**AC servo motor, 750 W**

**Who and why**
- For a drives firm that sells motor-and-drive sets to builders of robots and machines. Returns come mostly from leads damaged in fitting and from wet motors.

**Performance**
- 750 W, 2.4 N m at 3000 r/min, continuous duty; 7.1 N m peak; 4500 r/min top speed.
- Rated in air of 40 °C, bolted to an anodised aluminium plate of 250 x 250 x 6 mm.
- Position feedback: 10,000 counts a turn, 5 V, one RS-485 pair.
- No holding brake.

**Must fit**
- Existing drive on 200 to 240 V mains: three phases, about 120 V and 200 Hz at 3000 r/min, 4 A continuous, 12 A peak.
- Flange 80 x 80 mm, pilot 70 h7 x 3, four holes for M5 on a 90 mm circle, screwed from the motor's side with a straight key.
- Shaft end 19 h6 x 35, 6 mm key, M5 end thread.
- Plugs of 4.14 mm pitch: four ways for power, six for feedback.

**Loads and surroundings**
- At the middle of the shaft end: 392 N radial with 147 N axial in service, 686 N radial while fitting.
- Bearing life 10,000 h at 3000 r/min under the service loads.
- IP65; the shaft may enter an oily gearbox.
- Leads get pulled and twisted. A spoiled lead must be replaceable.

**Size and mass, without leads**
- At most 145 mm behind the mounting face, 90 mm wide, and 60 mm from the axis on the lead side.
- At most 2.8 kg.

**Business**
- 60,000 a year; works cost at most US$ 90.
- The maker is a motor works with presses and automatic winders. It has no labour for forming windings by hand, and its moulds have at most one slide, square to the opening.

**Design reasoning**

## What the ratings ask of 80 mm

2.4 N m x 314 rad/s is 754 W. At 4 A, that asks for 0.6 N m/A. The drive's 200 Hz at 3000 r/min fixes four pole pairs, so the rotor has eight poles.

The shaft load matters more to the bearings than the torque does. The bearing centres lie 87 mm apart, and the load acts 28.5 mm ahead of the front one:

- Front bearing: 392 x 115.5 / 87 = 520 N.
- Rear bearing: 392 x 28.5 / 87 = 128 N.

## Choosing the layout

| Question | Chosen | Alternative | Why it loses |
|---|---|---|---|
| Winding | One coil on each of 12 teeth | Coils spread over three slots | Each end turn spans about 23 mm instead of 10, which costs copper and heat, and the ends need forming by hand |
| Stator iron | Separate teeth, closed into a ring | One-piece ring, wound by needle | Finished coils stand only about 0.5 mm apart at the closest place, so a needle has no lane |
| Frame | Extrusion between two brackets | Die-cast frame | Over 91 mm, 1° of draft adds 1.6 mm of radius to turn away |
| Brackets | Die-cast, then machined | Milled from bar | Most of the bar becomes chips, against a US$ 90 motor |
| Feedback | Disc directly on the shaft | Encoder with its own bearings and coupling | Two more bearings, and a coupling that winds up between shaft and disc |
| Leads | Plugged inside the motor | Soldered and potted | A torn lead scraps the motor |

## Iron, copper and magnets

The rotor is 46 mm over its band and the stator bore is 47, leaving a 0.5 mm gap. The stack is 47 mm long; at 45 mm, the hot motor would peak at about 6.9 N m, 0.2 short. Peak torque asks for a shear stress of 7.1 / (2π x 0.023² x 0.047) = 45 kPa at the rotor's surface; rated torque asks for 15 kPa. That calls for neodymium magnets.

Each tooth carries 43 turns of 0.8 mm wire in layers of 9, 9, 9, 9 and 7. An eighth turn in the last layer would cross the middle of the slot. Current density is 4 / 0.503 = 8 A/mm². Film liners and separators insulate the slots.

Twelve teeth and eight poles cog every 15°. The magnets therefore lie in two rows, offset by half of that, 7.5°. At 4500 r/min each 7 g magnet pulls outward with about 32 N, or 0.1 MPa on its bond. A glass band backs up the bond.

Resin encloses the winding and its ring-shaped connection board. The stack is 75.1 mm outside and goes into a 75 mm bore. At 150 °C the frame has grown by 75 x 23e-6 x 130 = 0.22 mm, so the stator slides in on a resin key. The frame is 2.5 mm thick at its flats.

## Carrying shaft load and torque

The front bearing is a 6004, because it must pass over the 19 mm shaft end. The rear is a 6002. With typical catalogue ratings of 9.4 and 5.6 kN:

- Front: (9400 / 520)³ million turns = 33,000 h.
- Rear: it also carries 147 N axial and 75 N of preload, an equivalent load of about 417 N. That gives 13,500 h.

A retainer ring locates the rear bearing, next to the encoder, so that heat hardly changes the optical gap. The front bearing floats against a wave washer.

At 686 N the shaft sees 25 MPa in the 19.6 mm groove at the back of the front bearing's seat; C45 yields at about 300 MPa. In service, 392 N bends the turning shaft with 14 MPa. Even tripled for the groove's sharp corners, that is 43 MPa, against a fatigue limit of about 250. The key bears with 7.1 / 0.0095 = 747 N on 2.5 x 22 mm, or 14 MPa. The rotor core sits on a knurl. If that slipped, two tabs would carry peak torque at about 14 MPa.

## Reading 10,000 counts

The disc has 2500 lines at a radius of 14.5 mm, a pitch of 36.4 µm, and each line gives four counts. One count equals 0.009 mm at the track. The disc is therefore centred within 0.005 mm in its cement while the shaft turns. The encoder base swings 4° each way to trim the zero.

## Keeping water out and leads in

A lip seal guards the shaft, with its open side toward the gearbox. At 4500 r/min the lip runs at 4.7 m/s. Close spigots and sealant close the frame's joints. Sponge gaskets close the cover and both lead caps, and hard stops set their squeeze at 0.5 mm.

Each lead passes through a rubber bush. Behind it, a crimped ferrule with an oblong flange is shut in against pull, push and twist. The phase cores end in a plug under the power cap, at a window in the frame. The encoder cores end in a plug under the cover, with a loop that lets the cover stand off. The earth core is screwed to the frame. Anodising insulates, so the frame's threads and the lug's seat, 0.1 mm deep, are cut after it. Before release, the path from the earth pin to frame, flange and bracket must be measured.

## How each piece is made

| Pieces | Material | Process | What it asks of the shape |
|---|---|---|---|
| Frame | Aluminium 6063-T6 | Extruded, sawn, bored, anodised, then tapped and bared under the earth lug | One section; both bearing-side seats bored in one chucking |
| Front flange, rear bracket | Aluminium A380 | Die-cast, turned, drilled | Draft, ribs, 0.4 mm stock on machined faces |
| Stator and rotor sheets | M400-50A | Progressive die | Half-sheared pegs lock the stacks |
| Liners, separators | PET film | Die-cut; liners folded | Constant 0.25 mm |
| End caps, cover, lead caps, keeper | PBT-GF30 V0 | Moulded | Draft; only the power cap needs a slide |
| Encoder base | PPS-GF40 | Moulded | Posts cored from below |
| Dust ring | PBT-GF30 | Moulded | Opens along the axis |
| Coils | Enamelled copper | Wound | Ends held upright for soldering |
| Shaft | Steel C45 | Turned, milled, hardened, ground | Centres at both ends, wheel run-outs |
| Disc hub | Aluminium 6061-T6 | Turned, milled | Disc seat and bore in one chucking |
| Balance plates | Brass C260 | Blanked | Metal to drill for balance |
| Retainer | Steel S355 | Blanked, tapped, zinc-plated | Plain ring |
| Gaskets | Silicone sponge | Die-cut | Flat |
| Lead bushes | NBR | Moulded | Parting away from the sealing surface |
| Connection, detector and encoder boards | FR4 | Etched, drilled, routed | Flat outlines |

The cover's three slanting holes are drilled in a jig, since a slide square to the opening can't form them. Bearings, seal, magnets, code disc, connectors, ferrules and screws are bought.

## Building and repairing it

1. Wind the teeth, close the ring, solder the board, mould the resin and shrink the stator into the frame.
2. Build and balance the rotor, then fit its bearings and the rear bracket.
3. Guide the rotor in, then add the flange and seal.
4. Fit the encoder base, hub and disc, then the main board.
5. Plug in the encoder lead, trim the zero and close the cover.
6. Screw down the earth, plug in the phases, close the power cap and lay a bead of sealant behind it.

Four screws open the cover and two open the power cap, so either lead can be changed without touching the winding. The bead behind the power cap is then laid anew.

## Check against the brief

- **750 W, 2.4 N m continuous at 40 °C:** to be tested. The estimate is 2.5 N m at 4 A with hot magnets, and a winding at about 112 °C on the stated plate.
- **7.1 N m peak:** to be tested. The estimate at 12 A is 7.8 N m cold. With magnets at 100 °C, a 45 mm stack would give 6.9 N m, and more turns don't fit the slot; the 47 mm stack gives 6.9 x 47 / 45 = 7.2 N m. With only 0.1 N m to spare on an estimate, the hot peak must be measured before release.
- **4500 r/min:** to be tested. At 0.68 N m/A cold, the motor generates about 185 V, under the 200 V mains. How much torque the last 15 V allow must be measured on a cold motor.
- **Drive match:** 200 Hz met; about 120 V at rated speed to be tested.
- **10,000 counts:** met by 2500 lines x 4. **5 V, RS-485:** to be tested. The chips on the encoder's boards aren't in the program, and the data pair needs a discharge test.
- **No brake:** met.
- **Shaft loads and bearing life:** met by calculation, 25 MPa of 300 while fitting, 43 of 250 in service, and 13,500 h at the worse bearing, where 10,000 are asked.
- **Length:** met, 131.4 mm of 145 with screw heads. **Width:** met, 80.2 mm of 90 with labels. **Lead side:** met, 53 mm of 60.
- **Mass:** met, 2.6 kg of 2.8.
- **Flange, shaft end and plugs:** met, with a pilot of 69.98 mm (h7), a shaft end of 18.99 mm (h6), and plugs of four and six ways at 4.14 mm. The hollow corners leave a radius of 4.9 mm round each M5 screw, whose head needs 4.25.
- **IP65, oil, and pull and twist on the leads:** to be tested.
- **Replaceable leads:** met. Both unplug inside the motor, and two screws free the encoder lead's cap from the cover.
- **Moulds and labour:** met, with one slide at most and machine-wound teeth.
- **60,000 a year and US$ 90:** not costed. The extruded frame, cast brackets, die-stacked teeth and moulded covers serve both, but parts, labour and tooling must be added up before release.

The heat margin is the main weak spot. On a smaller or bare plate, the oil seal and the optical detector need less torque or cooler air. How hot these two run on the stated plate isn't shown; the heat run must measure both against their makers' limits, and if either is over, the motor needs more cooling surface or less loss.

design.py (build123d, millimetres) builds the pieces and their assembly, and ends with product, the parts list, where each made piece names the folder of its shop programs. Its other words: bodies: what moves as one, the first standing still; joins: how the copies of a body hold; joints: a tree, each at 0 in the pose drawn; flexible: thin and springy; cables: drawn only; order: each copy with the way it comes from, and how far; show: about six seconds of the product at work; stands: false if it is held, hung or bolted down; mounted: what a wall, door or bench holds; part_of: the larger machine; carries: the load of its use; yearly: how many are made in a year; spec: the ratings, loads, sizes and flows of such a product; drives: what moves each axis; tools: tool points with their payload. Part 1 of 3:

FILE: design.py
"""750 W AC servo motor, 80 mm flange: 12 teeth, 8 poles, optical encoder, oil seal, no brake."""
import functools
import math

from build123d import *


# Stations along the shaft are measured from the mounting face. A piece on the shaft's axis is
# built with its z along the shaft, its x across the motor and its y toward the lead caps.

# ---- Outline of frame, brackets and cover
SQUARE = 80
AXIS_HEIGHT = SQUARE / 2
LOBE = 26  # half the width of a flat
LOBE_R, HOLLOW_R = 4, 8
TIE_AT = (35.5, 21.5)  # M4 screws of both brackets, in a pinwheel
COVER_SCREW_AT = (35, -21)  # M3 screws of the cover, in the other four lobes
M3_CLEAR, M4_CLEAR = 3.4, 4.5
LEAD_IN = 0.5
CAST_STOCK, CAST_DRAFT, CORE_DRAFT, ROOT_R = 0.4, 1.5, 3, 0.8

# ---- Front flange: IEC 60072 style servo face, pilot 70 h7, four holes for M5 on a circle of 90
FLANGE_T, NECK, CORNER_R = 8, 2, 6
PILOT_D, PILOT_H = 70, 3
MOUNT_PCD, MOUNT_HOLE = 90, 6
RECESS_W, RECESS_DEPTH = 8.5, 4.6
SPIGOT_H, SPIGOT_WALL, SPIGOT_PLAY = 3, 2.5, 0.02  # both spigots sit in K6 bores of the frame
FRONT_HUB_D, FLANGE_FLOOR, FLANGE_RIBS, RIB_T = 48, 1, 8, 2.4
CORNER_CORE_AT, CORNER_CORE_D, LOBE_CORE_D = 32.5, 11, 6
SEAL_D, SEAL_W, SEAL_SUNK = 30, 4, 0.3
SEAL_FIT = 0.2  # the seal's rubber rim stands so much over its bore
WEB_BORE = 26  # behind the seal and behind the rear bearing

# ---- Frame
FRAME_AT, FRAME_L = FLANGE_T + NECK, 91
FRAME_END = FRAME_AT + FRAME_L
RIB_FROM, RIB_PITCH, RIB_DEPTH, RIB_COUNT = 15, 0.6, 0.06, 12
EXTRUDED_BORE, FRONT_BORE, STATOR_D = 73, 74, 75
TIE_THREAD, COVER_THREAD = 10, 9  # depth of full thread
WINDOW_AT, WINDOW_L, WINDOW_W, WINDOW_R = 89.2, 9, 12, 2  # the phase plug passes here
STATOR_KEY_TURN, STATOR_KEY_W, STATOR_KEY_FROM, STATOR_KEY_TO = 15, 2.6, 36.6, 38.3  # a key on the stator runs in an extruded groove
STATOR_KEY_PLAY = 0.2
EARTH_AT, EARTH_TURN = (95, 10.5), 275
EARTH_SEAT_W, EARTH_SEAT_DEPTH = 6, 0.1  # milled through the anodising, under the earth lug

# ---- Bearings 6004 and 6002: bore, outside of the inner ring, outside, width
FRONT_BEARING, REAR_BEARING = (20, 27, 42, 12), (15, 20.4, 32, 9)
FRONT_BEARING_AT, REAR_BEARING_AT = 5, 93.5
WAVE_OD, WAVE_ID, WAVE_T, WAVE_H = 41.6, 35, 0.5, 2  # 4 high when free: 75 N of preload
CLIP_GROOVE, CLIP_SLOT, CLIP_T = 14.3, 1.1, 1  # DIN 471, 15 x 1
RETAINER_D, RETAINER_BORE, RETAINER_T, RETAINER_PCD = 50, 27, 3, 41
RETAINER_NIP = 0.15  # the rear bearing stands so far out of its seat, so that the retainer clamps its outer ring

# ---- Rear bracket
BRACKET_T = 4
BRACKET_END = FRAME_END + BRACKET_T
REAR_HUB_D, BOSS_D, BRACKET_RIBS = 38, 7, 6
SINK_D = 6.8  # for ISO 10642 M3
LAND_W = 38  # milled level with the frame, under the gasket of the power lead cap

# ---- Stator: 12 teeth of 0.5 mm sheet
TEETH, SHEET_T = 12, 0.5
STACK_AT, STACK_L = 27, 47  # 45 would miss the peak torque with hot magnets
STACK_END = STACK_AT + STACK_L
SHEETS = round(STACK_L / SHEET_T)
LOCK_D, LOCK_H = 1.5, 0.25  # half-sheared pegs lock each sheet to the next
STATOR_BORE, SHRINK_FIT = 47, 0.1  # in a K6 bore; with the frame at 100 C, 0.03 of it is left, which holds ten times the peak torque
TOOTH_W, TIP_W = 6, 9.6
SLOT_IN, SLOT_OUT = 24.5, 33.4  # from the axis to the back of the tip, and to the yoke
TONGUE_AT, TONGUE_R = 36, 0.8
TOOTH_LOCKS = [(26.5, 0), (31, 0)]
PEG_AT, PEG_D, PEG_L = 34.8, 2, 2
LINER_T, LINER_IN, LINER_OUT = 0.25, 6.2, 8.4
LINER_PROUD = 2.5  # the liner laps the end cap so far: 2.75 of creepage from the wire to the core
END_CAP_H, FOOT_H, FOOT_TO, SADDLE_H, SADDLE_R = 8.5, 1, 36.2, 2.6, 1
SEPARATOR_FROM, SEPARATOR_TO, SEPARATOR_L = 25, 34.2, STACK_L + 2 * END_CAP_H
CHEEK_IN_W, CHEEK_IN_T, CHEEK_OUT_W, CHEEK_OUT_T, WIRE_SLOT = 11.6, 1, 16.8, 2, 1
WIRE_D, WIRE_OD, WIRE_PITCH = 0.8, 0.855, 0.86  # IEC 60317-13 grade 1, at its largest over the enamel
NEST_PITCH, CROSS_PITCH = 0.74, 0.9  # from layer to layer: in the slot each lies in the grooves of the last, and over the tooth's ends it crosses them
CLIMB_ROOM = 0.12  # beside the turn that climbs to the next layer, at either wall of the slot
LAYERS = (9, 9, 9, 9, 7)
LEAD_BEND_R, LEAD_PROUD, FINISH_H, FINISH_AT = 1.1, 0.6, 6.5, 34
RING_BOARD_D, RING_BOARD_BORE, BOARD_T = 73, 48, 1.6
RING_BOARD_AT = STACK_END + END_CAP_H
BOARD_PEG_AT, BOARD_PEG_D, BOARD_PEG_HOLE = (SLOT_OUT + CHEEK_OUT_T / 2, -1.5), 1.6, 1.8
COIL_HOLE, PHASE_PAD_HOLE, PHASE_PAD_R = 1.1, 1, 26.3
RESIN_AT, RESIN_COVER, RESIN_PLAY = STACK_AT - END_CAP_H - 1, 1.3, 0.05
RESIN_END = RING_BOARD_AT + BOARD_T + RESIN_COVER
# Molex Micro-Fit 3.0, three ways: width, height, length
PHASE_PITCH, HEADER, PHASE_PLUG = 3, (12.6, 4.4, 9.9), (9.8, 3.8, 14)
HEADER_BACK, PHASE_PLUG_ENTERS, PHASE_PIN, PHASE_CONTACT_D = 1, 6.3, 0.64, 2

# ---- Rotor: 8 poles (200 Hz at 3000 r/min) in two rows
POLES, ROW_OFFSET = 8, 7.5
ROTOR_D, BAND_T = 46, 0.2
MAGNET_T, MAGNET_EDGE, MAGNET_ARC, MAGNET_L = 3, 1.7, 42, STACK_L / 2
CORE_D = ROTOR_D - 2 * (BAND_T + MAGNET_T)
CORE_BORE, CORE_FIT = 22, 0.03  # on a straight knurl
TAB_W, TAB_H, TAB_PLAY = 4, 1, 0.1  # two opposite tabs clock the core on the shaft and leave it in balance
CORE_RIB_W, CORE_RIB_H, GLUE_GROOVE, CORE_LOCK_R = 0.9, 0.6, 1, 15.5
PLATE_D, PLATE_T = 42, 3

# ---- Shaft: end 19 h6 x 35 with a DIN 6885 key 6 x 6, and an M5 thread in a 60 degree centre
SHAFT_D, SHAFT_OUT, H6 = 19, 35, 0.01
KEY_W, KEY_L, KEYWAY_L, KEYWAY_DEPTH = 6, 22, 25, 3.5
KEY_H9, KEYWAY_W = 5.99, 5.96  # key h9, 5.97 to 6; keyway P9, cut at the low end of 5.958 to 5.988
KEY_TURN = -42
END_THREAD, END_THREAD_L, END_CENTRE_D = 5, 10, 6.5
SEAL_TRACK_D, BEARING_FIT = 19.96, 0.005  # both bearing seats are k5
COLLAR_D, WAIST_D, TAIL_D, TAIL_PLAY, TAIL_L = 25, 19, 8, 0.02, 12.5
RELIEF_W, RELIEF_DEPTH, KNURL_RELIEF_W = 1.5, 0.2, 1  # run-outs for the grinding wheel and the knurl
FLAT_DEPTH, FLAT_L = 0.5, 6

# ---- Encoder, in heights above the rear bracket
BASE_D, BASE_T, BASE_BORE, BASE_PILOT_H = 50, 2, 22.6, 1.2  # the bore clears the lugs of the DIN 471 circlip
BASE_SCREW_R, BASE_SWING = 30, 4  # stator, core, hub and disc are all keyed; the slots trim what is left, so many degrees each way
POST_R, POST_D, POST_H = 26.8, 5.4, 14
TAP_PILOT, TAP_CLEAR = 1.9, 2.4  # for ST 2.2 in glass-filled plastics
TRACK_R, DISC_D = 14.5, 33.2  # as the iC-PT3325 phased array asks: 2500 lines at 36.4 um, and no slit mask
DISC_BORE, DISC_FLAT, DISC_T, DISC_AT = 16, 7.5, 1, 5  # 1.1 over the chip
DETECTOR_W, DETECTOR_FROM, DETECTOR_TO, DETECTOR_T = 15, 11, 29, 1
DETECTOR_PEG_AT, DETECTOR_PEG_HOLE, PEG_PLAY = (5.5, -20.3), 1.5, 0.05
HUB_FOOT_D, HUB_FLANGE_D, HUB_FLANGE_T, SET_SCREW_AT, GLUE_GAP = 12, 20, 1.5, 9.5, 0.05
DISC_LAND_D, CEMENT_T = 17.4, 0.2  # the disc lies on a land of the hub's flange
DUST_RING_D, DUST_RING_WALL, DUST_RING_AT = 47.6, 1.4, BASE_T + 0.2
RING_PEG_TURN, RING_PEG_HOLE = 20, 1.1
EMITTER_AT, EMITTER_D, HOLDER_AT, HOLDER_D = 12.2, 3, 7.2, 6
EMITTER_PITCH, EMITTER_HOLE = 2.54, 0.9
LINK_R, LINK_PINS, LINK_PITCH, LINK_HOLE = 26.5, 10, 1.27, 0.65
LINK_W, LINK_TAIL, LINK_SOCKET_H, LINK_ENTERS = 2.1, 2.3, 4.3, 3.6
LINK_NETS = ("+5V", "LED", "A", "B", "Z", "W", "V", "U", "GND", "GND")
MAIN_BOARD_D, MAIN_BOARD_FLAT, DRIVER_NOTCH_R = 61, 24.5, 5
# JST GH, five ways: width, height, length
SOCKET_AT, SOCKET_PITCH, SOCKET, SIGNAL_PLUG = (-16, 6), 1.25, (9.5, 4.2, 4), (7.5, 3, 5.7)
SOCKET_MOUTH, SIGNAL_PLUG_ENTERS, BLADE_T, BLADE_H = 2.45, 3.2, 0.2, 0.6

# ---- Encoder cover, gaskets and lead caps
GASKET_T, GASKET_SQUEEZE = 1.5, 0.5  # closed-cell sponge, which takes up the sheet's tolerance and a warped rim
GASKET_GAP = GASKET_T - GASKET_SQUEEZE
STOP_D, LEG_D, STOP_PLAY = 5.4, 4.4, 0.1  # collars and legs round the screws bottom when the gasket is squeezed by a third
BODY_L = 129
COVER_AT = BRACKET_END + GASKET_GAP
COVER_L = BODY_L - COVER_AT
COVER_EDGE_R, MOULD_DRAFT = 2, 0.6
WALL = 2
NOTCH_W, NOTCH_DEPTH = 8, 5.2
HUMP_W, HUMP_SLOPE, HUMP_BACK_SLOPE = 26, 25, 35
SEAT_AT = (112.3, 45.2)  # where the encoder lead passes the hump's sloping seat: station, height over the axis
SEAT_FRONT, SEAT_BACK = 7.5, 9.5
LEAD_CAP_T, LEAD_CAP_EDGE, LEAD_CAP_SCREW = 3, 1, (1, 8.5)
HUMP_FLOOR, HUMP_CEILING, HUMP_HOLE = 42.9, 38.5, 9  # top and underside of the floor in the hump
HUMP_WEB_AT, HUMP_WEB_T = 5.4, 1.2  # two webs in the hump stop the ferrule against a push
CAP_AT, CAP_L, CAP_W, CAP_TOP = 71, 32.5, 35, 53
CAP_FOOT = SQUARE / 2 + GASKET_GAP
CAP_H, CAP_CREASE = CAP_TOP - CAP_FOOT, 5.5
CAP_TOP_L, CAP_TOP_W, CAP_CORNER = 25.5, 28.5, 1.8
CAP_FRONT_T, CAP_BACK_T = 3, 4.4  # the thick back wall closes the seal on the frame, ahead of the bracket's joint
CAP_SCREW_AT, CAP_RECESS_W, CAP_SCREW_SEAT = (12.7, 14), 6.6, 4.8
BEAD_W, BEAD_H = 40, 1.6  # of the sealant behind the cap
LEAD_D, LEAD_H, LEAD_HOLE = 6.8, 5, 8.6
BUSH_D, BUSH_L, BUSH_COLLAR_D, BUSH_COLLAR_L, BUSH_COLLAR_FIT = 9.1, 2.5, 9.8, 1.5, 0.1
FERRULE_D, FERRULE_L, FERRULE_FLANGE, ANCHOR_PLAY = 8.2, 3, (9.6, 12.4, 0.9), 0.1
KEEPER_W, KEEPER_T = 15.4, 1.5
WASHER_T, SEAL_WASHER_T = 0.5, 0.3

# ---- Labels, left blank: station of the middle, length, height
LABEL_T = 0.1
RATING_LABEL, CAUTION_LABEL, HEAT_LABEL = (115.7, 18.5, 23.5), (53, 34, 13.5), (54.3, 17.5, 15)

# ---- Plugs: AMP Mini-Universal Mate-N-Lok, 4.14 pitch
PLUG_PITCH, PLUG_L, PLUG_BODY_L, PLUG_WALL, PIN_D = 4.14, 23.7, 13, 1.5, 2.3
CORE_WIRE_D, SIGNAL_WIRE_D, SIGNAL_SLEEVE_D, SHRINK_TUBE_D = 1.8, 1, 3.2, 8

MIN_Z = (Align.CENTER, Align.CENTER, Align.MIN)
MAX_Z = (Align.CENTER, Align.CENTER, Align.MAX)


def polar(radius, degrees):
    return radius * math.cos(math.radians(degrees)), radius * math.sin(math.radians(degrees))


def turned(point, degrees):
    c, s = polar(1, degrees)
    return point[0] * c - point[1] * s, point[0] * s + point[1] * c


def pinwheel(point):
    return [turned(point, 90 * k) for k in range(4)]


TIES, COVER_SCREWS = pinwheel(TIE_AT), pinwheel(COVER_SCREW_AT)
MOUNT_HOLES = pinwheel(polar(MOUNT_PCD / 2, 45))
RETAINER_SCREWS = [polar(RETAINER_PCD / 2, 90 + 120 * k) for k in range(3)]
BASE_SCREWS = [(BASE_SCREW_R, 0), (-BASE_SCREW_R, 0)]
POSTS = pinwheel(polar(POST_R, 45))
CAP_SCREWS = [(CAP_SCREW_AT[0], side * CAP_SCREW_AT[1]) for side in (1, -1)]
LEAD_CAP_SCREWS = [(LEAD_CAP_SCREW[0], side * LEAD_CAP_SCREW[1]) for side in (1, -1)]
LINK_HOLES = [((k - (LINK_PINS - 1) / 2) * LINK_PITCH, -LINK_R) for k in range(LINK_PINS)]
EMITTER_HOLES = [(side * EMITTER_PITCH / 2, -TRACK_R) for side in (-1, 1)]
PHASE_WAYS = [(k * PHASE_PITCH, 0) for k in (-1, 0, 1)]  # U, V, W
PHASE_PADS = [(x, PHASE_PAD_R) for x, _ in PHASE_WAYS]
SOCKET_WAYS = [(k * SOCKET_PITCH, 0) for k in range(-2, 3)]
TOOTH_ANGLES = [STATOR_KEY_TURN + 360 / TEETH * k for k in range(TEETH)]
SLOT_ANGLES = [a + 180 / TEETH for a in TOOTH_ANGLES]
BOARD_PEGS = [turned(BOARD_PEG_AT, a) for a in TOOTH_ANGLES]
CORE_LOCKS = pinwheel(polar(CORE_LOCK_R, 45))
DETECTOR_PEGS = [(side * DETECTOR_PEG_AT[0], DETECTOR_PEG_AT[1]) for side in (1, -1)]
RING_PEGS = [polar((DUST_RING_D - DUST_RING_WALL) / 2, RING_PEG_TURN + a) for a in (0, 180)]


def section(points):
    """A closed half section of (radius, height) points, to be revolved about z."""
    with BuildSketch(Plane.XZ) as sketch:
        with BuildLine():
            Polyline(*points, close=True)
        make_face()
    return sketch.sketch


def tube(outside, bore, length):
    with BuildPart() as part:
        Cylinder(outside / 2, length, align=MIN_Z)
        Hole(bore / 2)
    return part.part


def outline(grow=0.0):
    """The square with hollowed corners, which lets a key reach the mounting screws."""
    with BuildSketch() as sketch:
        Rectangle(SQUARE + 2 * grow, 2 * (LOBE + grow))
        Rectangle(2 * (LOBE + grow), SQUARE + 2 * grow)
        fillet([v for v in sketch.vertices() if abs(abs(v.X) - abs(v.Y)) < 1e-6], HOLLOW_R - grow)
        fillet([v for v in sketch.vertices() if max(abs(v.X), abs(v.Y)) > SQUARE / 2 + grow - 1e-6], LOBE_R + grow)
    return sketch.sketch


def lean(height, degrees):
    return height * math.tan(math.radians(degrees))


def drafted_outline(start, height, degrees):
    """Two sections to loft between: the outline, and the same a height further on with its draft."""
    return [Pos(0, 0, start) * outline(), Pos(0, 0, start + height) * outline(-lean(height, degrees))]


# ---------------------------------------------------------------- housing

def flange_pocket(corner):
    """One of the pockets between hub, spigot and ribs, at its mouth; those that face a corner reach through the spigot."""
    with BuildSketch() as sketch:
        Circle(FRONT_BORE / 2 - SPIGOT_WALL)
        Circle(FRONT_HUB_D / 2 + 0.3, mode=Mode.SUBTRACT)
        apex = RIB_T / 2 / math.sin(math.pi / FLANGE_RIBS)
        Polygon((apex, 0), (apex + SQUARE, -lean(SQUARE, 180 / FLANGE_RIBS)), (apex + SQUARE, lean(SQUARE, 180 / FLANGE_RIBS)), align=None, mode=Mode.INTERSECT)
        fillet(sketch.vertices(), 2)
        if corner:
            with Locations((CORNER_CORE_AT, 0)):
                Circle(CORNER_CORE_D / 2)
    return sketch.sketch


@functools.cache
def flange_casting():
    """The front flange as it leaves the die, which parts at the back of the square plate."""
    s, hub_end, spigot_end = CAST_STOCK, FRONT_BEARING_AT + FRONT_BEARING[3], FRAME_AT + SPIGOT_H
    seat, seal_floor = FRONT_BEARING_AT - WAVE_H, SEAL_SUNK + SEAL_W - PILOT_H
    slim = lean(FLANGE_T, CAST_DRAFT)
    with BuildPart() as casting:
        for height, inset in ((-s, slim + LEAD_IN + s), (LEAD_IN, slim), (FLANGE_T, 0)):
            with BuildSketch(Plane.XY.offset(height)):
                RectangleRounded(SQUARE - 2 * inset, SQUARE - 2 * inset, CORNER_R - inset)
        loft(ruled=True)
        loft(drafted_outline(FLANGE_T, NECK + s, CAST_DRAFT), ruled=True)
        revolve(section([(0, -PILOT_H - s), (PILOT_D / 2 + s - 0.1, -PILOT_H - s), (PILOT_D / 2 + s + 0.1, 0), (FRONT_BORE / 2 + s + 0.1, FRAME_AT),
                         (FRONT_BORE / 2 + s - 0.1, spigot_end), (0, spigot_end)]), Axis.Z)
        with Locations((0, 0, spigot_end)):  # bearing hub
            Cone(FRONT_HUB_D / 2, FRONT_HUB_D / 2 - 0.2, hub_end + s - spigot_end, align=MIN_Z)
        for corner in (0, 1):
            pocket = extrude(Pos(0, 0, spigot_end) * flange_pocket(corner), FLANGE_FLOOR - spigot_end, taper=CORE_DRAFT, mode=Mode.PRIVATE)
            with PolarLocations(0, FLANGE_RIBS // 2, start_angle=corner * 360 / FLANGE_RIBS):
                add(pocket.fillet(1, pocket.edges().group_by(Axis.Z)[0]), mode=Mode.SUBTRACT)
        for k in range(4):  # the lobes that have no screw are cored
            with BuildSketch(Plane.XY.offset(FRAME_AT + s).rotated((0, 0, 90 * k))):
                with Locations(COVER_SCREW_AT):
                    Circle(LOBE_CORE_D / 2)
            extrude(amount=FLANGE_FLOOR + 1 - FRAME_AT - s, taper=CORE_DRAFT, mode=Mode.SUBTRACT)
        with Locations(*[(x, y, -s) for x, y in MOUNT_HOLES]):
            Cone(MOUNT_HOLE / 2 - 0.25, MOUNT_HOLE / 2 - 0.7, FLANGE_T + s, align=MIN_Z, mode=Mode.SUBTRACT)
        with Locations(*[(x, y, FRAME_AT + s) for x, y in TIES]):
            Cone(M4_CLEAR / 2 - 0.65, M4_CLEAR / 2 - 0.25, FRAME_AT + s - RECESS_DEPTH, align=MAX_Z, mode=Mode.SUBTRACT)
        revolve(section([(0, -PILOT_H - s), (SEAL_D / 2 - s + 0.1, -PILOT_H - s), (SEAL_D / 2 - s - 0.2, seal_floor - s), (WEB_BORE / 2 - s, seal_floor - s), (WEB_BORE / 2 - s, seat + s),
                         (FRONT_BEARING[2] / 2 - s - 0.35, seat + s), (FRONT_BEARING[2] / 2 - s + 0.15, hub_end + s), (0, hub_end + s)]), Axis.Z, mode=Mode.SUBTRACT)
        with BuildSketch(Plane.XY.offset(-s)):  # recesses for the screw heads, open to the sides
            with Locations((TIE_AT[0] + 5, TIE_AT[1])):
                SlotCenterToCenter(10, RECESS_W)
        recess = extrude(amount=RECESS_DEPTH + s, taper=CORE_DRAFT, mode=Mode.PRIVATE)
        with PolarLocations(0, 4):
            add(recess.fillet(0.5, recess.edges().group_by(Axis.Z)[-1]), mode=Mode.SUBTRACT)
    return casting.part


def flange_bore():
    """Seal seat and bearing seat of the front flange, from the front to the back, as (radius, station)."""
    seal, bearing, c = SEAL_D / 2, FRONT_BEARING[2] / 2, LEAD_IN
    seat, seal_floor, hub_end = FRONT_BEARING_AT - WAVE_H, SEAL_SUNK + SEAL_W - PILOT_H, FRONT_BEARING_AT + FRONT_BEARING[3]
    return [(seal + c, -PILOT_H), (seal, c - PILOT_H), (seal, seal_floor), (WEB_BORE / 2, seal_floor), (WEB_BORE / 2, seat), (bearing, seat), (bearing, hub_end - c), (bearing + c, hub_end)]


def make_front_flange():
    bore, spigot, c = flange_bore(), (FRONT_BORE - SPIGOT_PLAY) / 2, LEAD_IN
    spigot_end, hub_end, pilot = FRAME_AT + SPIGOT_H, bore[-1][1], (PILOT_D - 2 * H6) / 2
    with BuildPart() as flange:
        add(flange_casting())
        revolve(section([*bore, (spigot - c - 1, hub_end), (spigot - c - 1, spigot_end + 1), (spigot, spigot_end - c), (spigot, FRAME_AT), (SQUARE, FRAME_AT),
                         (SQUARE, 0), (pilot, 0), (pilot, 0.3 - PILOT_H), (pilot - 0.3, -PILOT_H)]), Axis.Z, mode=Mode.INTERSECT)
        with Locations(*MOUNT_HOLES):
            Hole(MOUNT_HOLE / 2)
        with Locations(*TIES):
            Hole(M4_CLEAR / 2)
    return flange.part


def rib_band():
    """What one band of fine round ribs takes from a flat of the frame, about its own middle."""
    half, side = RIB_COUNT * RIB_PITCH / 2, SQUARE / 2
    flanks = [(side - RIB_DEPTH / 2, RIB_PITCH * (k / 2 + 0.25) - half) for k in range(2 * RIB_COUNT)]
    with BuildSketch() as band:
        with BuildLine():
            Polyline((side, half), (side + 1, half), (side + 1, -half), (side, -half))
            here, heading = (side, -half), (0, 1)
            for point in (*flanks, (side, half)):
                arc = TangentArc(here, point, tangent=heading)
                here, heading = point, arc % 1
        make_face()
    return band.sketch


def frame_profile():
    band, middle = rib_band(), RIB_FROM + RIB_COUNT * RIB_PITCH / 2
    with BuildSketch() as profile:
        add(outline())
        with Locations(*[Location((0, y), turn) for y in (middle, -middle) for turn in (0, 180)]):
            add(band, mode=Mode.SUBTRACT)
        Circle(EXTRUDED_BORE / 2, mode=Mode.SUBTRACT)
        RectangleRounded(STATOR_KEY_TO + STATOR_KEY_PLAY, STATOR_KEY_W + STATOR_KEY_PLAY, 0.5, rotation=STATOR_KEY_TURN, align=(Align.MIN, Align.CENTER), mode=Mode.SUBTRACT)
    return profile.sketch


def frame_bore():
    """The stator goes in from the back, up to a shoulder."""
    front, back, shoulder, c = FRONT_BORE / 2, STATOR_D / 2, STACK_AT - FRAME_AT, LEAD_IN
    return [(front + c, 0), (front, c), (front, shoulder), (back, shoulder), (back, FRAME_L - c), (back + c, FRAME_L)]


FRAME_TOP_TAPS = [(y, CAP_AT + x - FRAME_AT) for x, y in CAP_SCREWS] + [(EARTH_AT[1], EARTH_AT[0] - FRAME_AT)]
TAP_RUN_OUT = 2.5


def blind_thread(d, core, depth):
    """A tapped hole from z = 0 down: the thread, the plain hole beyond it and the drill's point."""
    with BuildPart() as hole:
        revolve(section([(0, 0), (d / 2, 0), (d / 2, -depth), (core / 2, -depth), (core / 2, -depth - TAP_RUN_OUT), (0, -depth - TAP_RUN_OUT - lean(core / 2, 20))]), Axis.Z)
    return hole.part


def make_frame():
    """It is anodised before its threads and the earth lug's seat are cut, so that these stay bare."""
    with BuildPart() as frame:
        extrude(frame_profile(), FRAME_L)
        revolve(section([(0, 0), *frame_bore(), (0, FRAME_L)]), Axis.Z, mode=Mode.SUBTRACT)
        with Locations(*[Location((x, y, 0), (180, 0, 0)) for x, y in TIES], *[(x, y, FRAME_L) for x, y in TIES]):
            add(blind_thread(4, 3.3, TIE_THREAD), mode=Mode.SUBTRACT)
        with Locations(*[(x, y, FRAME_L) for x, y in COVER_SCREWS]):
            add(blind_thread(3, 2.5, COVER_THREAD), mode=Mode.SUBTRACT)
        with Locations(*[Location((x, SQUARE / 2, z), (-90, 0, 0)) for x, z in FRAME_TOP_TAPS]):  # cap and earth screws
            Hole(1.5, 8)
        along, aside = polar(1, EARTH_TURN)
        with BuildSketch(Plane((EARTH_AT[1], SQUARE / 2, EARTH_AT[0] - FRAME_AT), x_dir=(aside, 0, along), z_dir=(0, -1, 0))):  # seat of the earth lug
            with Locations(((LUG_REACH - 2) / 2, 0)):
                SlotCenterToCenter(LUG_REACH - 2, EARTH_SEAT_W)
        extrude(amount=EARTH_SEAT_DEPTH, mode=Mode.SUBTRACT)
        window = Plane((0, SQUARE / 2, WINDOW_AT - FRAME_AT), x_dir=(1, 0, 0), z_dir=(0, -1, 0))
        for amount, grow, taper in ((6, 0, 0), (LEAD_IN, LEAD_IN, 45)):
            with BuildSketch(window):
                RectangleRounded(WINDOW_W + 2 * grow, WINDOW_L + 2 * grow, WINDOW_R + grow)
            extrude(amount=amount, taper=taper, mode=Mode.SUBTRACT)
    return frame.part


BRACKET_HUB = REAR_BEARING_AT + RETAINER_NIP - FRAME_END  # the hub's face, from the bracket's joint face
BRACKET_SEAT = REAR_BEARING_AT + REAR_BEARING[3] - FRAME_END


def bracket_hub():
    """The bearing hub with the three bosses of the retainer's screws, at its root."""
    with BuildSketch() as hub:
        Circle(REAR_HUB_D / 2 + 0.3)
        with Locations(*RETAINER_SCREWS):
            Circle(BOSS_D / 2 + 0.3)
        fillet([v for v in hub.vertices() if abs(math.hypot(v.X, v.Y) - REAR_HUB_D / 2 - 0.3) < 1e-4 and abs(v.Y) > 1e-4], 1.5)
    return hub.sketch


@functools.cache
def bracket_casting():
    """The rear bracket as it leaves the die, which parts at the rim's front edge."""
    s, spigot = CAST_STOCK, STATOR_D / 2
    with BuildPart() as casting:
        loft(drafted_outline(-s, BRACKET_T + 2 * s, CAST_DRAFT), ruled=True)
        revolve(section([(spigot - SPIGOT_WALL - 0.2, -s), (spigot - SPIGOT_WALL, -SPIGOT_H), (spigot + s - 0.1, -SPIGOT_H), (spigot + s + 0.1, -s)]), Axis.Z)
        extrude(Pos(0, 0, -s) * bracket_hub(), BRACKET_HUB, taper=CORE_DRAFT - 1)
        with BuildSketch(Plane.XY.offset(-s)):  # ribs
            with PolarLocations((REAR_HUB_D / 2 + spigot) / 2 - 1, BRACKET_RIBS):
                Rectangle(spigot - REAR_HUB_D / 2, RIB_T)
        extrude(amount=s + LEAD_IN - SPIGOT_H, taper=CORE_DRAFT)
        with Locations(*[(x, y, -s) for x, y in BASE_SCREWS]):
            Cone(BOSS_D / 2 - 0.2, BOSS_D / 2, SPIGOT_H - s, align=MAX_Z)
        fillet([edge for face in casting.faces().filter_by(Plane.XY).filter_by_position(Axis.Z, -s - 0.01, 0.01 - s) if face.area < 600 and not face.inner_wires() for edge in face.edges()], ROOT_R)
        with BuildSketch(Plane.XY.offset(-s)):  # stock for the land, which also takes the gate
            with Locations((0, SQUARE / 2 + s)):
                Rectangle(LAND_W, 1.5, align=(Align.CENTER, Align.MAX))
        extrude(amount=BRACKET_T + 2 * s, taper=CAST_DRAFT)
        revolve(section([(0, BRACKET_HUB - s), (REAR_BEARING[2] / 2 - s + 0.1, BRACKET_HUB - s), (REAR_BEARING[2] / 2 - s - 0.3, BRACKET_SEAT - s), (WEB_BORE / 2 - s, BRACKET_SEAT - s),
                         (WEB_BORE / 2 - s - 0.2, BRACKET_T + s), (0, BRACKET_T + s)]), Axis.Z, mode=Mode.SUBTRACT)
    return casting.part


def bracket_bore():
    bearing, web, c = REAR_BEARING[2] / 2, WEB_BORE / 2, LEAD_IN
    return [(bearing + c, BRACKET_HUB), (bearing, BRACKET_HUB + c), (bearing, BRACKET_SEAT), (web, BRACKET_SEAT), (web, BRACKET_T - c), (web + c, BRACKET_T)]


def make_rear_bracket():
    spigot, c = (STATOR_D - SPIGOT_PLAY) / 2, LEAD_IN
    with BuildPart() as bracket:
        add(bracket_casting())
        revolve(section([*bracket_bore(), (SQUARE, BRACKET_T), (SQUARE, 0), (spigot, 0), (spigot, c - SPIGOT_H), (spigot - c - 1, -SPIGOT_H - 1), (spigot - c - 1, BRACKET_HUB)]), Axis.Z, mode=Mode.INTERSECT)
        split(bisect_by=Plane.ZX.offset(SQUARE / 2), keep=Keep.BOTTOM)
        with Locations(*TIES):
            Hole(M4_CLEAR / 2)
        with Locations(*COVER_SCREWS):
            Hole(M3_CLEAR / 2)
        with Locations(*BASE_SCREWS):
            Hole(1.5)
        with Locations(*[(x, y, BRACKET_T) for x, y in RETAINER_SCREWS]):
            CounterSinkHole(M3_CLEAR / 2, SINK_D / 2, None, 90)
    return bracket.part


def make_bearing_retainer():
    with BuildPart() as retainer:
        with BuildSketch():
            Circle(RETAINER_D / 2)
            Circle(RETAINER_BORE / 2, mode=Mode.SUBTRACT)
        extrude(amount=RETAINER_T)
        with Locations(*RETAINER_SCREWS):
            Hole(1.5)
    return retainer.part


# ---------------------------------------------------------------- stator

def tooth_outline():
    """One tooth with its share of the yoke; a tongue on one side lies in its neighbour's groove."""
    half = 180 / TEETH
    with BuildSketch() as tooth:
        Polygon((SLOT_OUT, -lean(SLOT_OUT, half)), polar(STATOR_D, -half), polar(STATOR_D, half), (SLOT_OUT, lean(SLOT_OUT, half)), align=None)
        with Locations((STATOR_BORE / 2 - 2, 0)):
            Rectangle(SLOT_OUT - STATOR_BORE / 2 + 2, TOOTH_W, align=(Align.MIN, Align.CENTER))
            Rectangle(SLOT_IN - STATOR_BORE / 2 + 2, TIP_W, align=(Align.MIN, Align.CENTER))
        Circle((STATOR_D + SHRINK_FIT) / 2, mode=Mode.INTERSECT)
        Circle(STATOR_BORE / 2, mode=Mode.SUBTRACT)
        fillet([v for v in tooth.vertices() if abs(abs(v.Y) - TOOTH_W / 2) < 1e-6], 2 * LINER_T)
        with Locations(polar(TONGUE_AT, half)):
            Circle(TONGUE_R)
        with Locations(polar(TONGUE_AT, -half)):
            Circle(TONGUE_R + 0.02, mode=Mode.SUBTRACT)
        with Locations((PEG_AT, 0)):
            Circle(PEG_D / 2, mode=Mode.SUBTRACT)
        with Locations((STATOR_KEY_FROM, 0)):
            RectangleRounded(3, STATOR_KEY_W, 0.3, align=(Align.MIN, Align.CENTER), mode=Mode.SUBTRACT)
    return tooth.sketch


def lamination(shape, locks, last=False):
    """Its pegs lock in the pits of the next sheet. The last of a stack is pierced there, which parts the stacks in the die."""
    with BuildPart() as sheet:
        extrude(shape, SHEET_T)
        with Locations(*locks):
            Cylinder(LOCK_D / 2, SHEET_T if last else LOCK_H, align=MIN_Z, mode=Mode.SUBTRACT)
        if not last:
            with Locations(*[(x, y, SHEET_T) for x, y in locks]):
                Cylinder(LOCK_D / 2, LOCK_H, align=MIN_Z)
    return sheet.part


def make_stator_sheet():
    return lamination(tooth_outline(), TOOTH_LOCKS)


def make_stator_end_sheet():
    return lamination(tooth_outline(), TOOTH_LOCKS, last=True)


def make_slot_liner():
    """A channel of polyester film on one flank of a tooth; z = 0 is the middle of the stack."""
    t, flank = LINER_T, TOOTH_W / 2
    with BuildPart() as liner:
        with BuildSketch() as channel:
            Polygon((SLOT_IN, LINER_IN), (SLOT_IN, flank), (SLOT_OUT, flank), (SLOT_OUT, LINER_OUT), (SLOT_OUT - t, LINER_OUT), (SLOT_OUT - t, flank + t), (SLOT_IN + t, flank + t), (SLOT_IN + t, LINER_IN), align=None)
            outer, inner = channel.vertices().group_by(Axis.Y)[:2]
            fillet(outer, 2 * t)
            fillet(channel.vertices().filter_by_position(Axis.Y, flank + t - 1e-3, flank + t + 1e-3), t)
        extrude(amount=LINER_HALF, both=True)
    return liner.part


def make_phase_separator():
    """It stands in the middle of a slot, between the coils of two phases; x runs out from the axis and y along it."""
    with BuildPart() as strip:
        with BuildSketch():
            with Locations((SEPARATOR_FROM, 0)):
                RectangleRounded(SEPARATOR_TO - SEPARATOR_FROM, SEPARATOR_L, 1, align=(Align.MIN, Align.CENTER))
        extrude(amount=LINER_T)
    return strip.part


FLANK = TOOTH_W / 2 + LINER_T  # the first layer lies on the liner
SADDLE_FLAT = 2 * (FLANK - SADDLE_R)


def layer_side(layer):
    return FLANK + WIRE_PITCH / 2 + layer * NEST_PITCH


def coil_legs():
    """Where the wire runs along the tooth, down one flank and up the other, as (x, y, layer). Each leg lies half a pitch on from the one before;
    the layers run inward and outward in turn, and change behind the stack."""
    last, legs = 2 * LAYERS[0] - 1, []
    for layer, turns in enumerate(LAYERS):
        for k in range(2 * turns):
            place = last - k if layer % 2 else k
            room = CLIMB_ROOM * ((place > 0) + (place == last))
            legs.append((SLOT_OUT - LINER_T - (place + 1) * WIRE_PITCH / 2 - room, (-1) ** k * layer_side(layer), layer))
    return legs


LINER_HALF = STACK_L / 2 + LINER_PROUD
COIL_TIP = STACK_L / 2 + END_CAP_H + BOARD_T + LEAD_PROUD
COIL_START, COIL_END = (coil_legs()[0][0] + 2 * LEAD_BEND_R, coil_legs()[0][1]), (FINISH_AT, coil_legs()[-1][1])
COIL_PADS = [turned(p, a) for a in TOOTH_ANGLES for p in (COIL_START, COIL_END)]


def coil_crossings():
    """Where the wire crosses an end of the tooth: the legs that it comes from and goes to, and its height. The crossing that climbs a layer lies halfway between the two."""
    legs, first = coil_legs(), STACK_L / 2 + SADDLE_H + SADDLE_R + WIRE_PITCH / 2
    return [(up[:2], down[:2], (1 if k % 2 else -1) * (first + CROSS_PITCH * (up[2] + down[2]) / 2)) for k, (up, down) in enumerate(zip(legs, legs[1:]))]


def corner_radius(leg):
    return abs(leg[1]) - SADDLE_FLAT / 2


def make_tooth_end_cap():
    """The saddle that the wire runs over, between two cheeks. Two slots in the outer one hold the coil's ends upright, and its peg leads the connection board over them."""
    outer = (Align.MIN, Align.CENTER)
    with BuildPart() as cap:
        with BuildSketch(Plane.YZ.offset(SLOT_IN - 0.2)):
            RectangleRounded(2 * FLANK, 2 * (SADDLE_H + SADDLE_R), SADDLE_R)
            Rectangle(TOOTH_W, END_CAP_H, align=(Align.CENTER, Align.MIN), mode=Mode.INTERSECT)
        extrude(amount=SLOT_OUT - SLOT_IN + 0.4)
        with BuildSketch():  # the foot on the yoke
            with Locations((SLOT_OUT, 0)):
                Rectangle(FOOT_TO - SLOT_OUT, TOOTH_W + 2, align=outer)
        extrude(amount=FOOT_H)
        with BuildSketch():
            with Locations((SLOT_IN, 0)):
                Rectangle(CHEEK_IN_T, CHEEK_IN_W, align=(Align.MAX, Align.CENTER))
            with Locations((SLOT_OUT, 0)):
                Rectangle(CHEEK_OUT_T, CHEEK_OUT_W, align=outer)
        extrude(amount=END_CAP_H, taper=MOULD_DRAFT)
        for (_, y), floor in ((COIL_START, LINER_PROUD), (COIL_END, FINISH_H - 1)):
            with BuildSketch(Plane.YZ.offset(SLOT_OUT)):
                with Locations((y, END_CAP_H)):
                    Trapezoid(WIRE_SLOT + 2 * lean(END_CAP_H - floor, MOULD_DRAFT), END_CAP_H - floor, 90 - MOULD_DRAFT, rotation=180, align=(Align.CENTER, Align.MIN))
            extrude(amount=CHEEK_OUT_T, mode=Mode.SUBTRACT)
        with Locations((PEG_AT, 0)):
            Cylinder(PEG_D / 2 - PEG_PLAY, PEG_L, align=MAX_Z)
        with Locations((*BOARD_PEG_AT, END_CAP_H)):
            Cylinder(BOARD_PEG_D / 2, BOARD_T + RESIN_COVER, align=MIN_Z)
        ends = cap.edges().group_by(Axis.Z)
        chamfer(ends[0] + ends[-1], 0.3)
    return cap.part


def wire_corner(start, end, into, out):
    """A quarter turn that also steps sideways, as two tangent arcs."""
    radius = (end - start).dot(into)
    reach = math.sqrt(radius ** 2 + (end - start).length ** 2 / 2) - radius
    first = TangentArc(start, (start + end + (into - out) * reach) / 2, tangent=into, mode=Mode.PRIVATE)
    return [first, TangentArc(first @ 1, end, tangent=first % 1, mode=Mode.PRIVATE)]


def make_coil():
    (x, y, _), r, finish = coil_legs()[0], LEAD_BEND_R, STACK_L / 2 + FINISH_H
    with BuildPart() as coil:
        with BuildLine() as way:
            Line((*COIL_START, COIL_TIP), (*COIL_START, LINER_HALF + 2 * r))
            crank = TangentArc((*COIL_START, LINER_HALF + 2 * r), (x + r, y, LINER_HALF + r), tangent=(0, 0, -1))
            here = TangentArc(crank @ 1, (x, y, LINER_HALF), tangent=crank % 1) @ 1
            for leg, following, top in coil_crossings():
                rise, over = Vector(0, 0, top).normalized(), Vector(0, following[1]).normalized()
                middle = Vector((leg[0] + following[0]) / 2, 0, top)
                straight = Line(here, Vector(*leg, top) - rise * corner_radius(leg))
                flat = Line(middle - over * SADDLE_FLAT / 2, middle + over * SADDLE_FLAT / 2)
                here = Vector(*following, top) - rise * corner_radius(following)
                add(wire_corner(straight @ 1, flat @ 0, rise, over) + wire_corner(flat @ 1, here, over, -rise))
            FilletPolyline(here, (here.X, here.Y, finish), (*COIL_END, finish), (*COIL_END, COIL_TIP), radius=r)
        with BuildSketch(Plane((*COIL_START, COIL_TIP), z_dir=(0, 0, -1))):
            Circle(WIRE_OD / 2)
        sweep(path=way.wire())
    return coil.part


def make_connection_board():
    with BuildPart() as board:
        with BuildSketch():
            Circle(RING_BOARD_D / 2)
            Circle(RING_BOARD_BORE / 2, mode=Mode.SUBTRACT)
            for holes, d in ((COIL_PADS, COIL_HOLE), (BOARD_PEGS, BOARD_PEG_HOLE), (PHASE_PADS, PHASE_PAD_HOLE)):
                with Locations(*holes):
                    Circle(d / 2, mode=Mode.SUBTRACT)
        extrude(amount=BOARD_T)
    return board.part


HEADER_AT = PHASE_PAD_R - HEADER_BACK
PHASE_PLUG_AT = HEADER_AT + HEADER[2] - PHASE_PLUG_ENTERS
ON_BACK = (Align.CENTER, Align.MIN, Align.MIN)


def make_phase_pin():
    """One of the header's three pins: its tail goes down through the board."""
    with BuildPart() as pin:
        with Locations((0, PHASE_PAD_R - PHASE_PIN / 2, (HEADER[1] - PHASE_PIN) / 2)):
            Box(PHASE_PIN, PHASE_PLUG_AT - PHASE_PAD_R + 5, PHASE_PIN, align=ON_BACK)
        with Locations((0, PHASE_PAD_R, HEADER[1] / 2)):
            Box(PHASE_PIN, PHASE_PIN, HEADER[1] / 2 + RESIN_COVER + BOARD_T, align=MAX_Z)
    return pin.part


def make_phase_header():
    """It lies on z = 0 with its mouth outward, soldered so far off the board that the resin runs under it."""
    (wide, high, long), pin = HEADER, make_phase_pin()
    with BuildPart() as header:
        with Locations((0, HEADER_AT)):
            Box(wide, long, high, align=ON_BACK)
        with Locations((0, PHASE_PLUG_AT, (high - PHASE_PLUG[1]) / 2)):
            Box(PHASE_PLUG[0], long, PHASE_PLUG[1], align=ON_BACK, mode=Mode.SUBTRACT)
        with BuildSketch(Plane.YZ):  # the ramp for the plug's latch
            with Locations((HEADER_AT + long, high)):
                Polygon((-3, 0), (-0.6, 0), (-2.4, 0.7), (-3, 0.7), align=None)
        extrude(amount=1, both=True)
        with Locations(*PHASE_WAYS):
            add(pin, mode=Mode.SUBTRACT)
    return header.part


def make_phase_contact():
    """Crimped on a core at its outer end, and drawn as it sits on its pin."""
    with BuildPart() as contact:
        with BuildSketch(Plane.XZ.offset(-PHASE_PLUG_AT - 1)):
            with Locations((0, HEADER[1] / 2)):
                Circle(PHASE_CONTACT_D / 2)
                Rectangle(PHASE_PIN, PHASE_PIN, mode=Mode.SUBTRACT)
        extrude(amount=2 - PHASE_PLUG[2])
    return contact.part


def make_phase_plug():
    """Drawn as it sits in the header; the latch on its back keys it."""
    wide, high, long = PHASE_PLUG
    with BuildPart() as housing:
        with BuildSketch(Plane.XZ.offset(-PHASE_PLUG_AT)):
            with Locations((0, HEADER[1] / 2)):
                Rectangle(wide, high)
                with Locations(*PHASE_WAYS):
                    Circle(PHASE_CONTACT_D / 2, mode=Mode.SUBTRACT)
        extrude(amount=-long)
        chamfer(housing.faces().sort_by(Axis.Y)[0].outer_wire().edges(), 0.3)
        with BuildSketch(Plane.YZ):
            with Locations((HEADER_AT + HEADER[2], HEADER[1])):
                Polygon((-4.8, 1.7), (-4.8, 0.9), (-3.7, 0.1), (-3.1, 0.1), (-3.1, 0.9), (2.5, 0.9), (2.5, -0.5), (3.5, -0.5), (3.5, 1.2), (7, 2.2), (7, 3), (2.5, 1.7), align=None)
        extrude(amount=1.5, both=True)
    return housing.part

def make_stator_resin():
    """Moulded round the end turns, through the slots and over the connection board before the stator goes into the frame; z = 0 is the stack's front.
    It fills the notches in the teeth's backs, and stands out of one as the stator's key. What soaks between the turns isn't drawn"""
    front, board, back = RESIN_AT - STACK_AT, STACK_L + END_CAP_H, RESIN_END - STACK_AT
    bore, nose, outside = STATOR_BORE / 2, FRONT_BORE / 2 - RESIN_PLAY, STATOR_D / 2 - RESIN_PLAY
    coil_w = [layer_side(k) + WIRE_PITCH / 2 for k in (len(LAYERS) - 2, len(LAYERS) - 1)]
    step = coil_legs()[-1][0] - WIRE_PITCH / 2
    edge = [(SLOT_IN - 2, CHEEK_IN_W / 2 - 0.3), (SLOT_IN - CHEEK_IN_T - 0.1, CHEEK_IN_W / 2), (SLOT_IN, CHEEK_IN_W / 2), (SLOT_IN, coil_w[0]), (step, coil_w[0]), (step, coil_w[1] - 0.25), (step + 0.25, coil_w[1]),
            (SLOT_OUT - LINER_T, coil_w[1]), (SLOT_OUT - LINER_T, LINER_OUT), (SLOT_OUT + CHEEK_OUT_T, LINER_OUT), (SLOT_OUT + CHEEK_OUT_T, TOOTH_W / 2 + 1.2), (FOOT_TO + 0.05, TOOTH_W / 2 + 1)]
    with BuildPart() as resin:
        revolve(section([(bore, front), (nose - LEAD_IN, front), (nose, front + LEAD_IN), (nose, 0), (outside, 0), (outside, back), (bore, back)]), Axis.Z)
        with BuildSketch(Plane.XY.offset(back)):  # it wraps the header's back and sides
            with Locations((0, HEADER_AT)):
                RectangleRounded(HEADER[0] + 3, HEADER[2], 1)
            with Locations((0, HEADER_AT)):
                Rectangle(*HEADER[::2], align=(Align.CENTER, Align.MIN), mode=Mode.SUBTRACT)
            Circle(bore, mode=Mode.SUBTRACT)
        extrude(amount=HEADER[1])
        with BuildSketch():  # the yoke
            Circle(STATOR_D)
            RegularPolygon(SLOT_OUT, TEETH, major_radius=False, rotation=SLOT_ANGLES[0], mode=Mode.SUBTRACT)
            with PolarLocations(STATOR_KEY_FROM, TEETH, start_angle=STATOR_KEY_TURN):
                RectangleRounded(3, STATOR_KEY_W, 0.3, align=(Align.MIN, Align.CENTER), mode=Mode.SUBTRACT)
        extrude(amount=STACK_L, mode=Mode.SUBTRACT)
        with BuildSketch(Plane.XY.offset(front + LEAD_IN).rotated((0, 0, STATOR_KEY_TURN))):
            with Locations((STATOR_KEY_TO, 0)):
                RectangleRounded(STATOR_KEY_TO - STATOR_KEY_FROM - 0.1, STATOR_KEY_W, 0.5, align=(Align.MAX, Align.CENTER))
        extrude(amount=back - front - LEAD_IN)
        add(Pos(0, 0, board) * tube(RING_BOARD_D, RING_BOARD_BORE, BOARD_T), mode=Mode.SUBTRACT)
        with Locations(*[(x, y, board + BOARD_T) for x, y in COIL_PADS]):
            Cylinder(COIL_HOLE / 2, LEAD_PROUD, align=MIN_Z, mode=Mode.SUBTRACT)
        with Locations(*[(x, y, back) for x, y in BOARD_PEGS], *[(*turned((BOARD_PEG_AT[0], -BOARD_PEG_AT[1]), a), -END_CAP_H) for a in TOOTH_ANGLES]):
            Cylinder(BOARD_PEG_D / 2, RESIN_COVER, align=MAX_Z, mode=Mode.SUBTRACT)
        with Locations(*[(x, y, back) for x, y in PHASE_PADS]):
            Cylinder(PHASE_PAD_HOLE / 2, RESIN_COVER, align=MAX_Z, mode=Mode.SUBTRACT)
        with BuildSketch(Plane.XY.offset(-END_CAP_H)):  # the wound teeth
            with PolarLocations(0, TEETH, start_angle=STATOR_KEY_TURN):
                Polygon(*[(x, -y) for x, y in edge], *edge[::-1], align=None)
        extrude(amount=STACK_L + 2 * END_CAP_H, mode=Mode.SUBTRACT)
        with Locations((0, 0, STACK_L / 2)), PolarLocations((SEPARATOR_FROM + SEPARATOR_TO) / 2, TEETH, start_angle=SLOT_ANGLES[0]):
            Box(SEPARATOR_TO - SEPARATOR_FROM, LINER_T, SEPARATOR_L, mode=Mode.SUBTRACT)
    return resin.part


# ---------------------------------------------------------------- rotor

STACK_MIDDLE = STACK_AT + STACK_L / 2
CORE_SEAT_AT = STACK_AT - PLATE_T
CORE_SEAT_END = STACK_END + PLATE_T + 1.5
TAB_GROOVE_W, TAB_GROOVE_FLOOR, TAB_GROOVE_AT = TAB_W + TAB_PLAY, CORE_BORE / 2 - TAB_H - 2 * TAB_PLAY, STACK_AT - LEAD_IN
FRONT_SHOULDER = FRONT_BEARING_AT + FRONT_BEARING[3]
CLIP_AT = REAR_BEARING_AT + REAR_BEARING[3]
SHAFT_END = BRACKET_END + TAIL_L
CENTRE_D = 3  # centre hole in the tail
# Ground rounds: diameter, from, to
GROUND = [(SHAFT_D - H6, -SHAFT_OUT, -PILOT_H - LEAD_IN), (SEAL_TRACK_D, -PILOT_H - LEAD_IN, FRONT_BEARING_AT - 1), (FRONT_BEARING[0] + BEARING_FIT, FRONT_BEARING_AT - 1, FRONT_SHOULDER - RELIEF_W),
          (REAR_BEARING[0] + BEARING_FIT, REAR_BEARING_AT + RELIEF_W, BRACKET_END), (TAIL_D - TAIL_PLAY, BRACKET_END + RELIEF_W, SHAFT_END)]
# Grooves: diameter of the floor, from, to
GROOVES = [(FRONT_BEARING[0] - 2 * RELIEF_DEPTH, FRONT_SHOULDER - RELIEF_W, FRONT_SHOULDER), (CORE_BORE - 2 * RELIEF_DEPTH, CORE_SEAT_AT, CORE_SEAT_AT + KNURL_RELIEF_W),
           (REAR_BEARING[0] - 2 * RELIEF_DEPTH, REAR_BEARING_AT, REAR_BEARING_AT + RELIEF_W), (CLIP_GROOVE, CLIP_AT, CLIP_AT + CLIP_SLOT), (TAIL_D - 2 * RELIEF_DEPTH, BRACKET_END, BRACKET_END + RELIEF_W)]


def shaft_outside(stock=0.0):
    """The shaft's outside without its grooves, from the tip to the tail, with stock on the ground rounds."""
    end, track, front, rear, tail = (d / 2 + stock for d, _, _ in GROUND)
    collar, core, waist, c = COLLAR_D / 2, (CORE_BORE + CORE_FIT) / 2, WAIST_D / 2, LEAD_IN
    return [(end - c - stock, -SHAFT_OUT), (end, c + stock - SHAFT_OUT), (end, -PILOT_H - c), (track, c - PILOT_H), (track, FRONT_BEARING_AT - 1), (front, FRONT_BEARING_AT - c), (front, FRONT_SHOULDER),
            (collar, FRONT_SHOULDER), (collar, CORE_SEAT_AT), (core, CORE_SEAT_AT), (core, CORE_SEAT_END - 1), (core - 0.4, CORE_SEAT_END), (waist, CORE_SEAT_END), (waist, REAR_BEARING_AT),
            (rear, REAR_BEARING_AT), (rear, BRACKET_END - 0.3 - stock), (rear - 0.3 - stock, BRACKET_END), (tail, BRACKET_END), (tail, SHAFT_END - c - stock), (tail - c - stock, SHAFT_END)]


def make_shaft():
    with BuildPart() as shaft:
        revolve(section([(0, -SHAFT_OUT), *shaft_outside(), (0, SHAFT_END)]), Axis.Z)
        for d, start, end in GROOVES:
            revolve(section([(d / 2, start), (COLLAR_D, start), (COLLAR_D, end), (d / 2, end)]), Axis.Z, mode=Mode.SUBTRACT)
        with Locations(Location((0, 0, -SHAFT_OUT), (180, 0, 0))):
            add(blind_thread(END_THREAD, 4.2, END_THREAD_L), mode=Mode.SUBTRACT)
            Cone(0, END_CENTRE_D / 2, lean(END_CENTRE_D / 2, 60), align=MAX_Z, mode=Mode.SUBTRACT)
        with Locations((0, 0, SHAFT_END)):
            Cone(0, CENTRE_D / 2, lean(CENTRE_D / 2, 60), align=MAX_Z, mode=Mode.SUBTRACT)
        with BuildSketch(Plane.YZ.offset(SHAFT_D / 2 - KEYWAY_DEPTH)):
            with Locations((0, -SHAFT_OUT)):
                SlotOverall(2 * KEYWAY_L, KEYWAY_W, rotation=90)
        extrude(amount=KEY_W, mode=Mode.SUBTRACT)
        for turn in (0, 180):  # grooves for the core's tabs
            with BuildSketch(Plane.YZ.rotated((0, 0, turn)).offset(TAB_GROOVE_FLOOR)):
                with Locations((0, CORE_SEAT_END)):
                    SlotCenterToCenter(2 * (CORE_SEAT_END - TAB_GROOVE_AT), TAB_GROOVE_W, rotation=90)
            extrude(amount=TAB_W, mode=Mode.SUBTRACT)
        with Locations((TAIL_D / 2 - FLAT_DEPTH, 0, SHAFT_END)):
            Box(TAIL_D, TAIL_D, FLAT_L, align=(Align.MIN, Align.CENTER, Align.MAX), mode=Mode.SUBTRACT)
    return shaft.part


def core_bore():
    with BuildSketch() as bore:
        Circle(CORE_BORE / 2)
        with PolarLocations(CORE_BORE / 2, 2):
            RectangleRounded(2 * TAB_H, TAB_W, 0.3, mode=Mode.SUBTRACT)
    return bore.sketch


def core_outline():
    """A rib between each two magnets, and a glue groove under each. The tabs lie off a pole, so that turning the rear row over gives its offset."""
    with BuildSketch() as core:
        Circle(CORE_D / 2)
        with PolarLocations(CORE_D / 2, POLES, start_angle=180 / POLES - ROW_OFFSET / 2):
            Rectangle(2 * CORE_RIB_H, CORE_RIB_W)
        with PolarLocations(CORE_D / 2, POLES, start_angle=-ROW_OFFSET / 2):
            Circle(GLUE_GROOVE / 2, mode=Mode.SUBTRACT)
        add(core_bore(), mode=Mode.SUBTRACT)
    return core.sketch


def make_rotor_sheet():
    return lamination(core_outline(), CORE_LOCKS)


def make_rotor_end_sheet():
    return lamination(core_outline(), CORE_LOCKS, last=True)


def make_magnet():
    """Crowned against cogging."""
    seat, half = CORE_D / 2, MAGNET_ARC / 2
    with BuildPart() as magnet:
        with BuildSketch():
            with BuildLine():
                ThreePointArc(polar(seat, -half), (seat, 0), polar(seat, half))
                Line(polar(seat, half), polar(seat + MAGNET_EDGE, half))
                ThreePointArc(polar(seat + MAGNET_EDGE, half), (seat + MAGNET_T, 0), polar(seat + MAGNET_EDGE, -half))
                Line(polar(seat + MAGNET_EDGE, -half), polar(seat, -half))
            make_face()
        extrude(amount=MAGNET_L)
    return magnet.part


def make_magnet_band():
    return tube(ROTOR_D, ROTOR_D - 2 * BAND_T, STACK_L)


def make_balance_plate():
    """The rotor is balanced to G 2.5 with a half key, by drilling the plates' faces: a hole 4 x 2.5 near the rim takes 5 g mm. The holes differ from rotor to rotor"""
    return tube(PLATE_D, CORE_BORE, PLATE_T)


# ---------------------------------------------------------------- encoder

def hub_section():
    """The foot stands on the shaft's shoulder, which sets the disc's height over the detector."""
    bore, foot, seat, under, c = TAIL_D / 2, HUB_FOOT_D / 2, (DISC_BORE - 2 * GLUE_GAP) / 2, DISC_AT - HUB_FLANGE_T, 0.3
    rim, land, step = HUB_FLANGE_D / 2, DISC_LAND_D / 2, DISC_AT - CEMENT_T
    return [(bore + c, 0), (foot, 0), (foot, under), (rim, under), (rim, step), (land, step), (land, DISC_AT), (seat, DISC_AT), (seat, TAIL_L - c), (seat - c, TAIL_L), (bore, TAIL_L), (bore, c)]


def make_disc_hub():
    with BuildPart() as hub:
        revolve(section(hub_section()), Axis.Z)
        with Locations((DISC_FLAT, 0, DISC_AT)):  # the flat that clocks the disc
            Box(DISC_BORE, DISC_BORE, TAIL_L, align=(Align.MIN, Align.CENTER, Align.MIN), mode=Mode.SUBTRACT)
        with Locations(Location((0, 0, SET_SCREW_AT), (0, 90, 0))):
            Cylinder(1.5, DISC_BORE, align=MIN_Z, mode=Mode.SUBTRACT)
    return hub.part


def make_code_disc():
    """The index and the pole tracks are set out from the flat in its bore."""
    with BuildPart() as disc:
        with BuildSketch():
            Circle(DISC_D / 2)
            with BuildSketch(mode=Mode.SUBTRACT):
                Circle(DISC_BORE / 2)
                with Locations((DISC_FLAT + GLUE_GAP, 0)):
                    Rectangle(DISC_BORE, DISC_BORE, align=(Align.MIN, Align.CENTER), mode=Mode.SUBTRACT)
        extrude(amount=DISC_T)
    return disc.part


def peg(hole, length):
    """A moulded peg with a lead-in, for a hole in a board."""
    r = (hole - PEG_PLAY) / 2
    with BuildPart() as part:
        revolve(section([(0, 0), (r, 0), (r, length - 0.4), (r - 0.15, length), (0, length)]), Axis.Z)
    return part.part
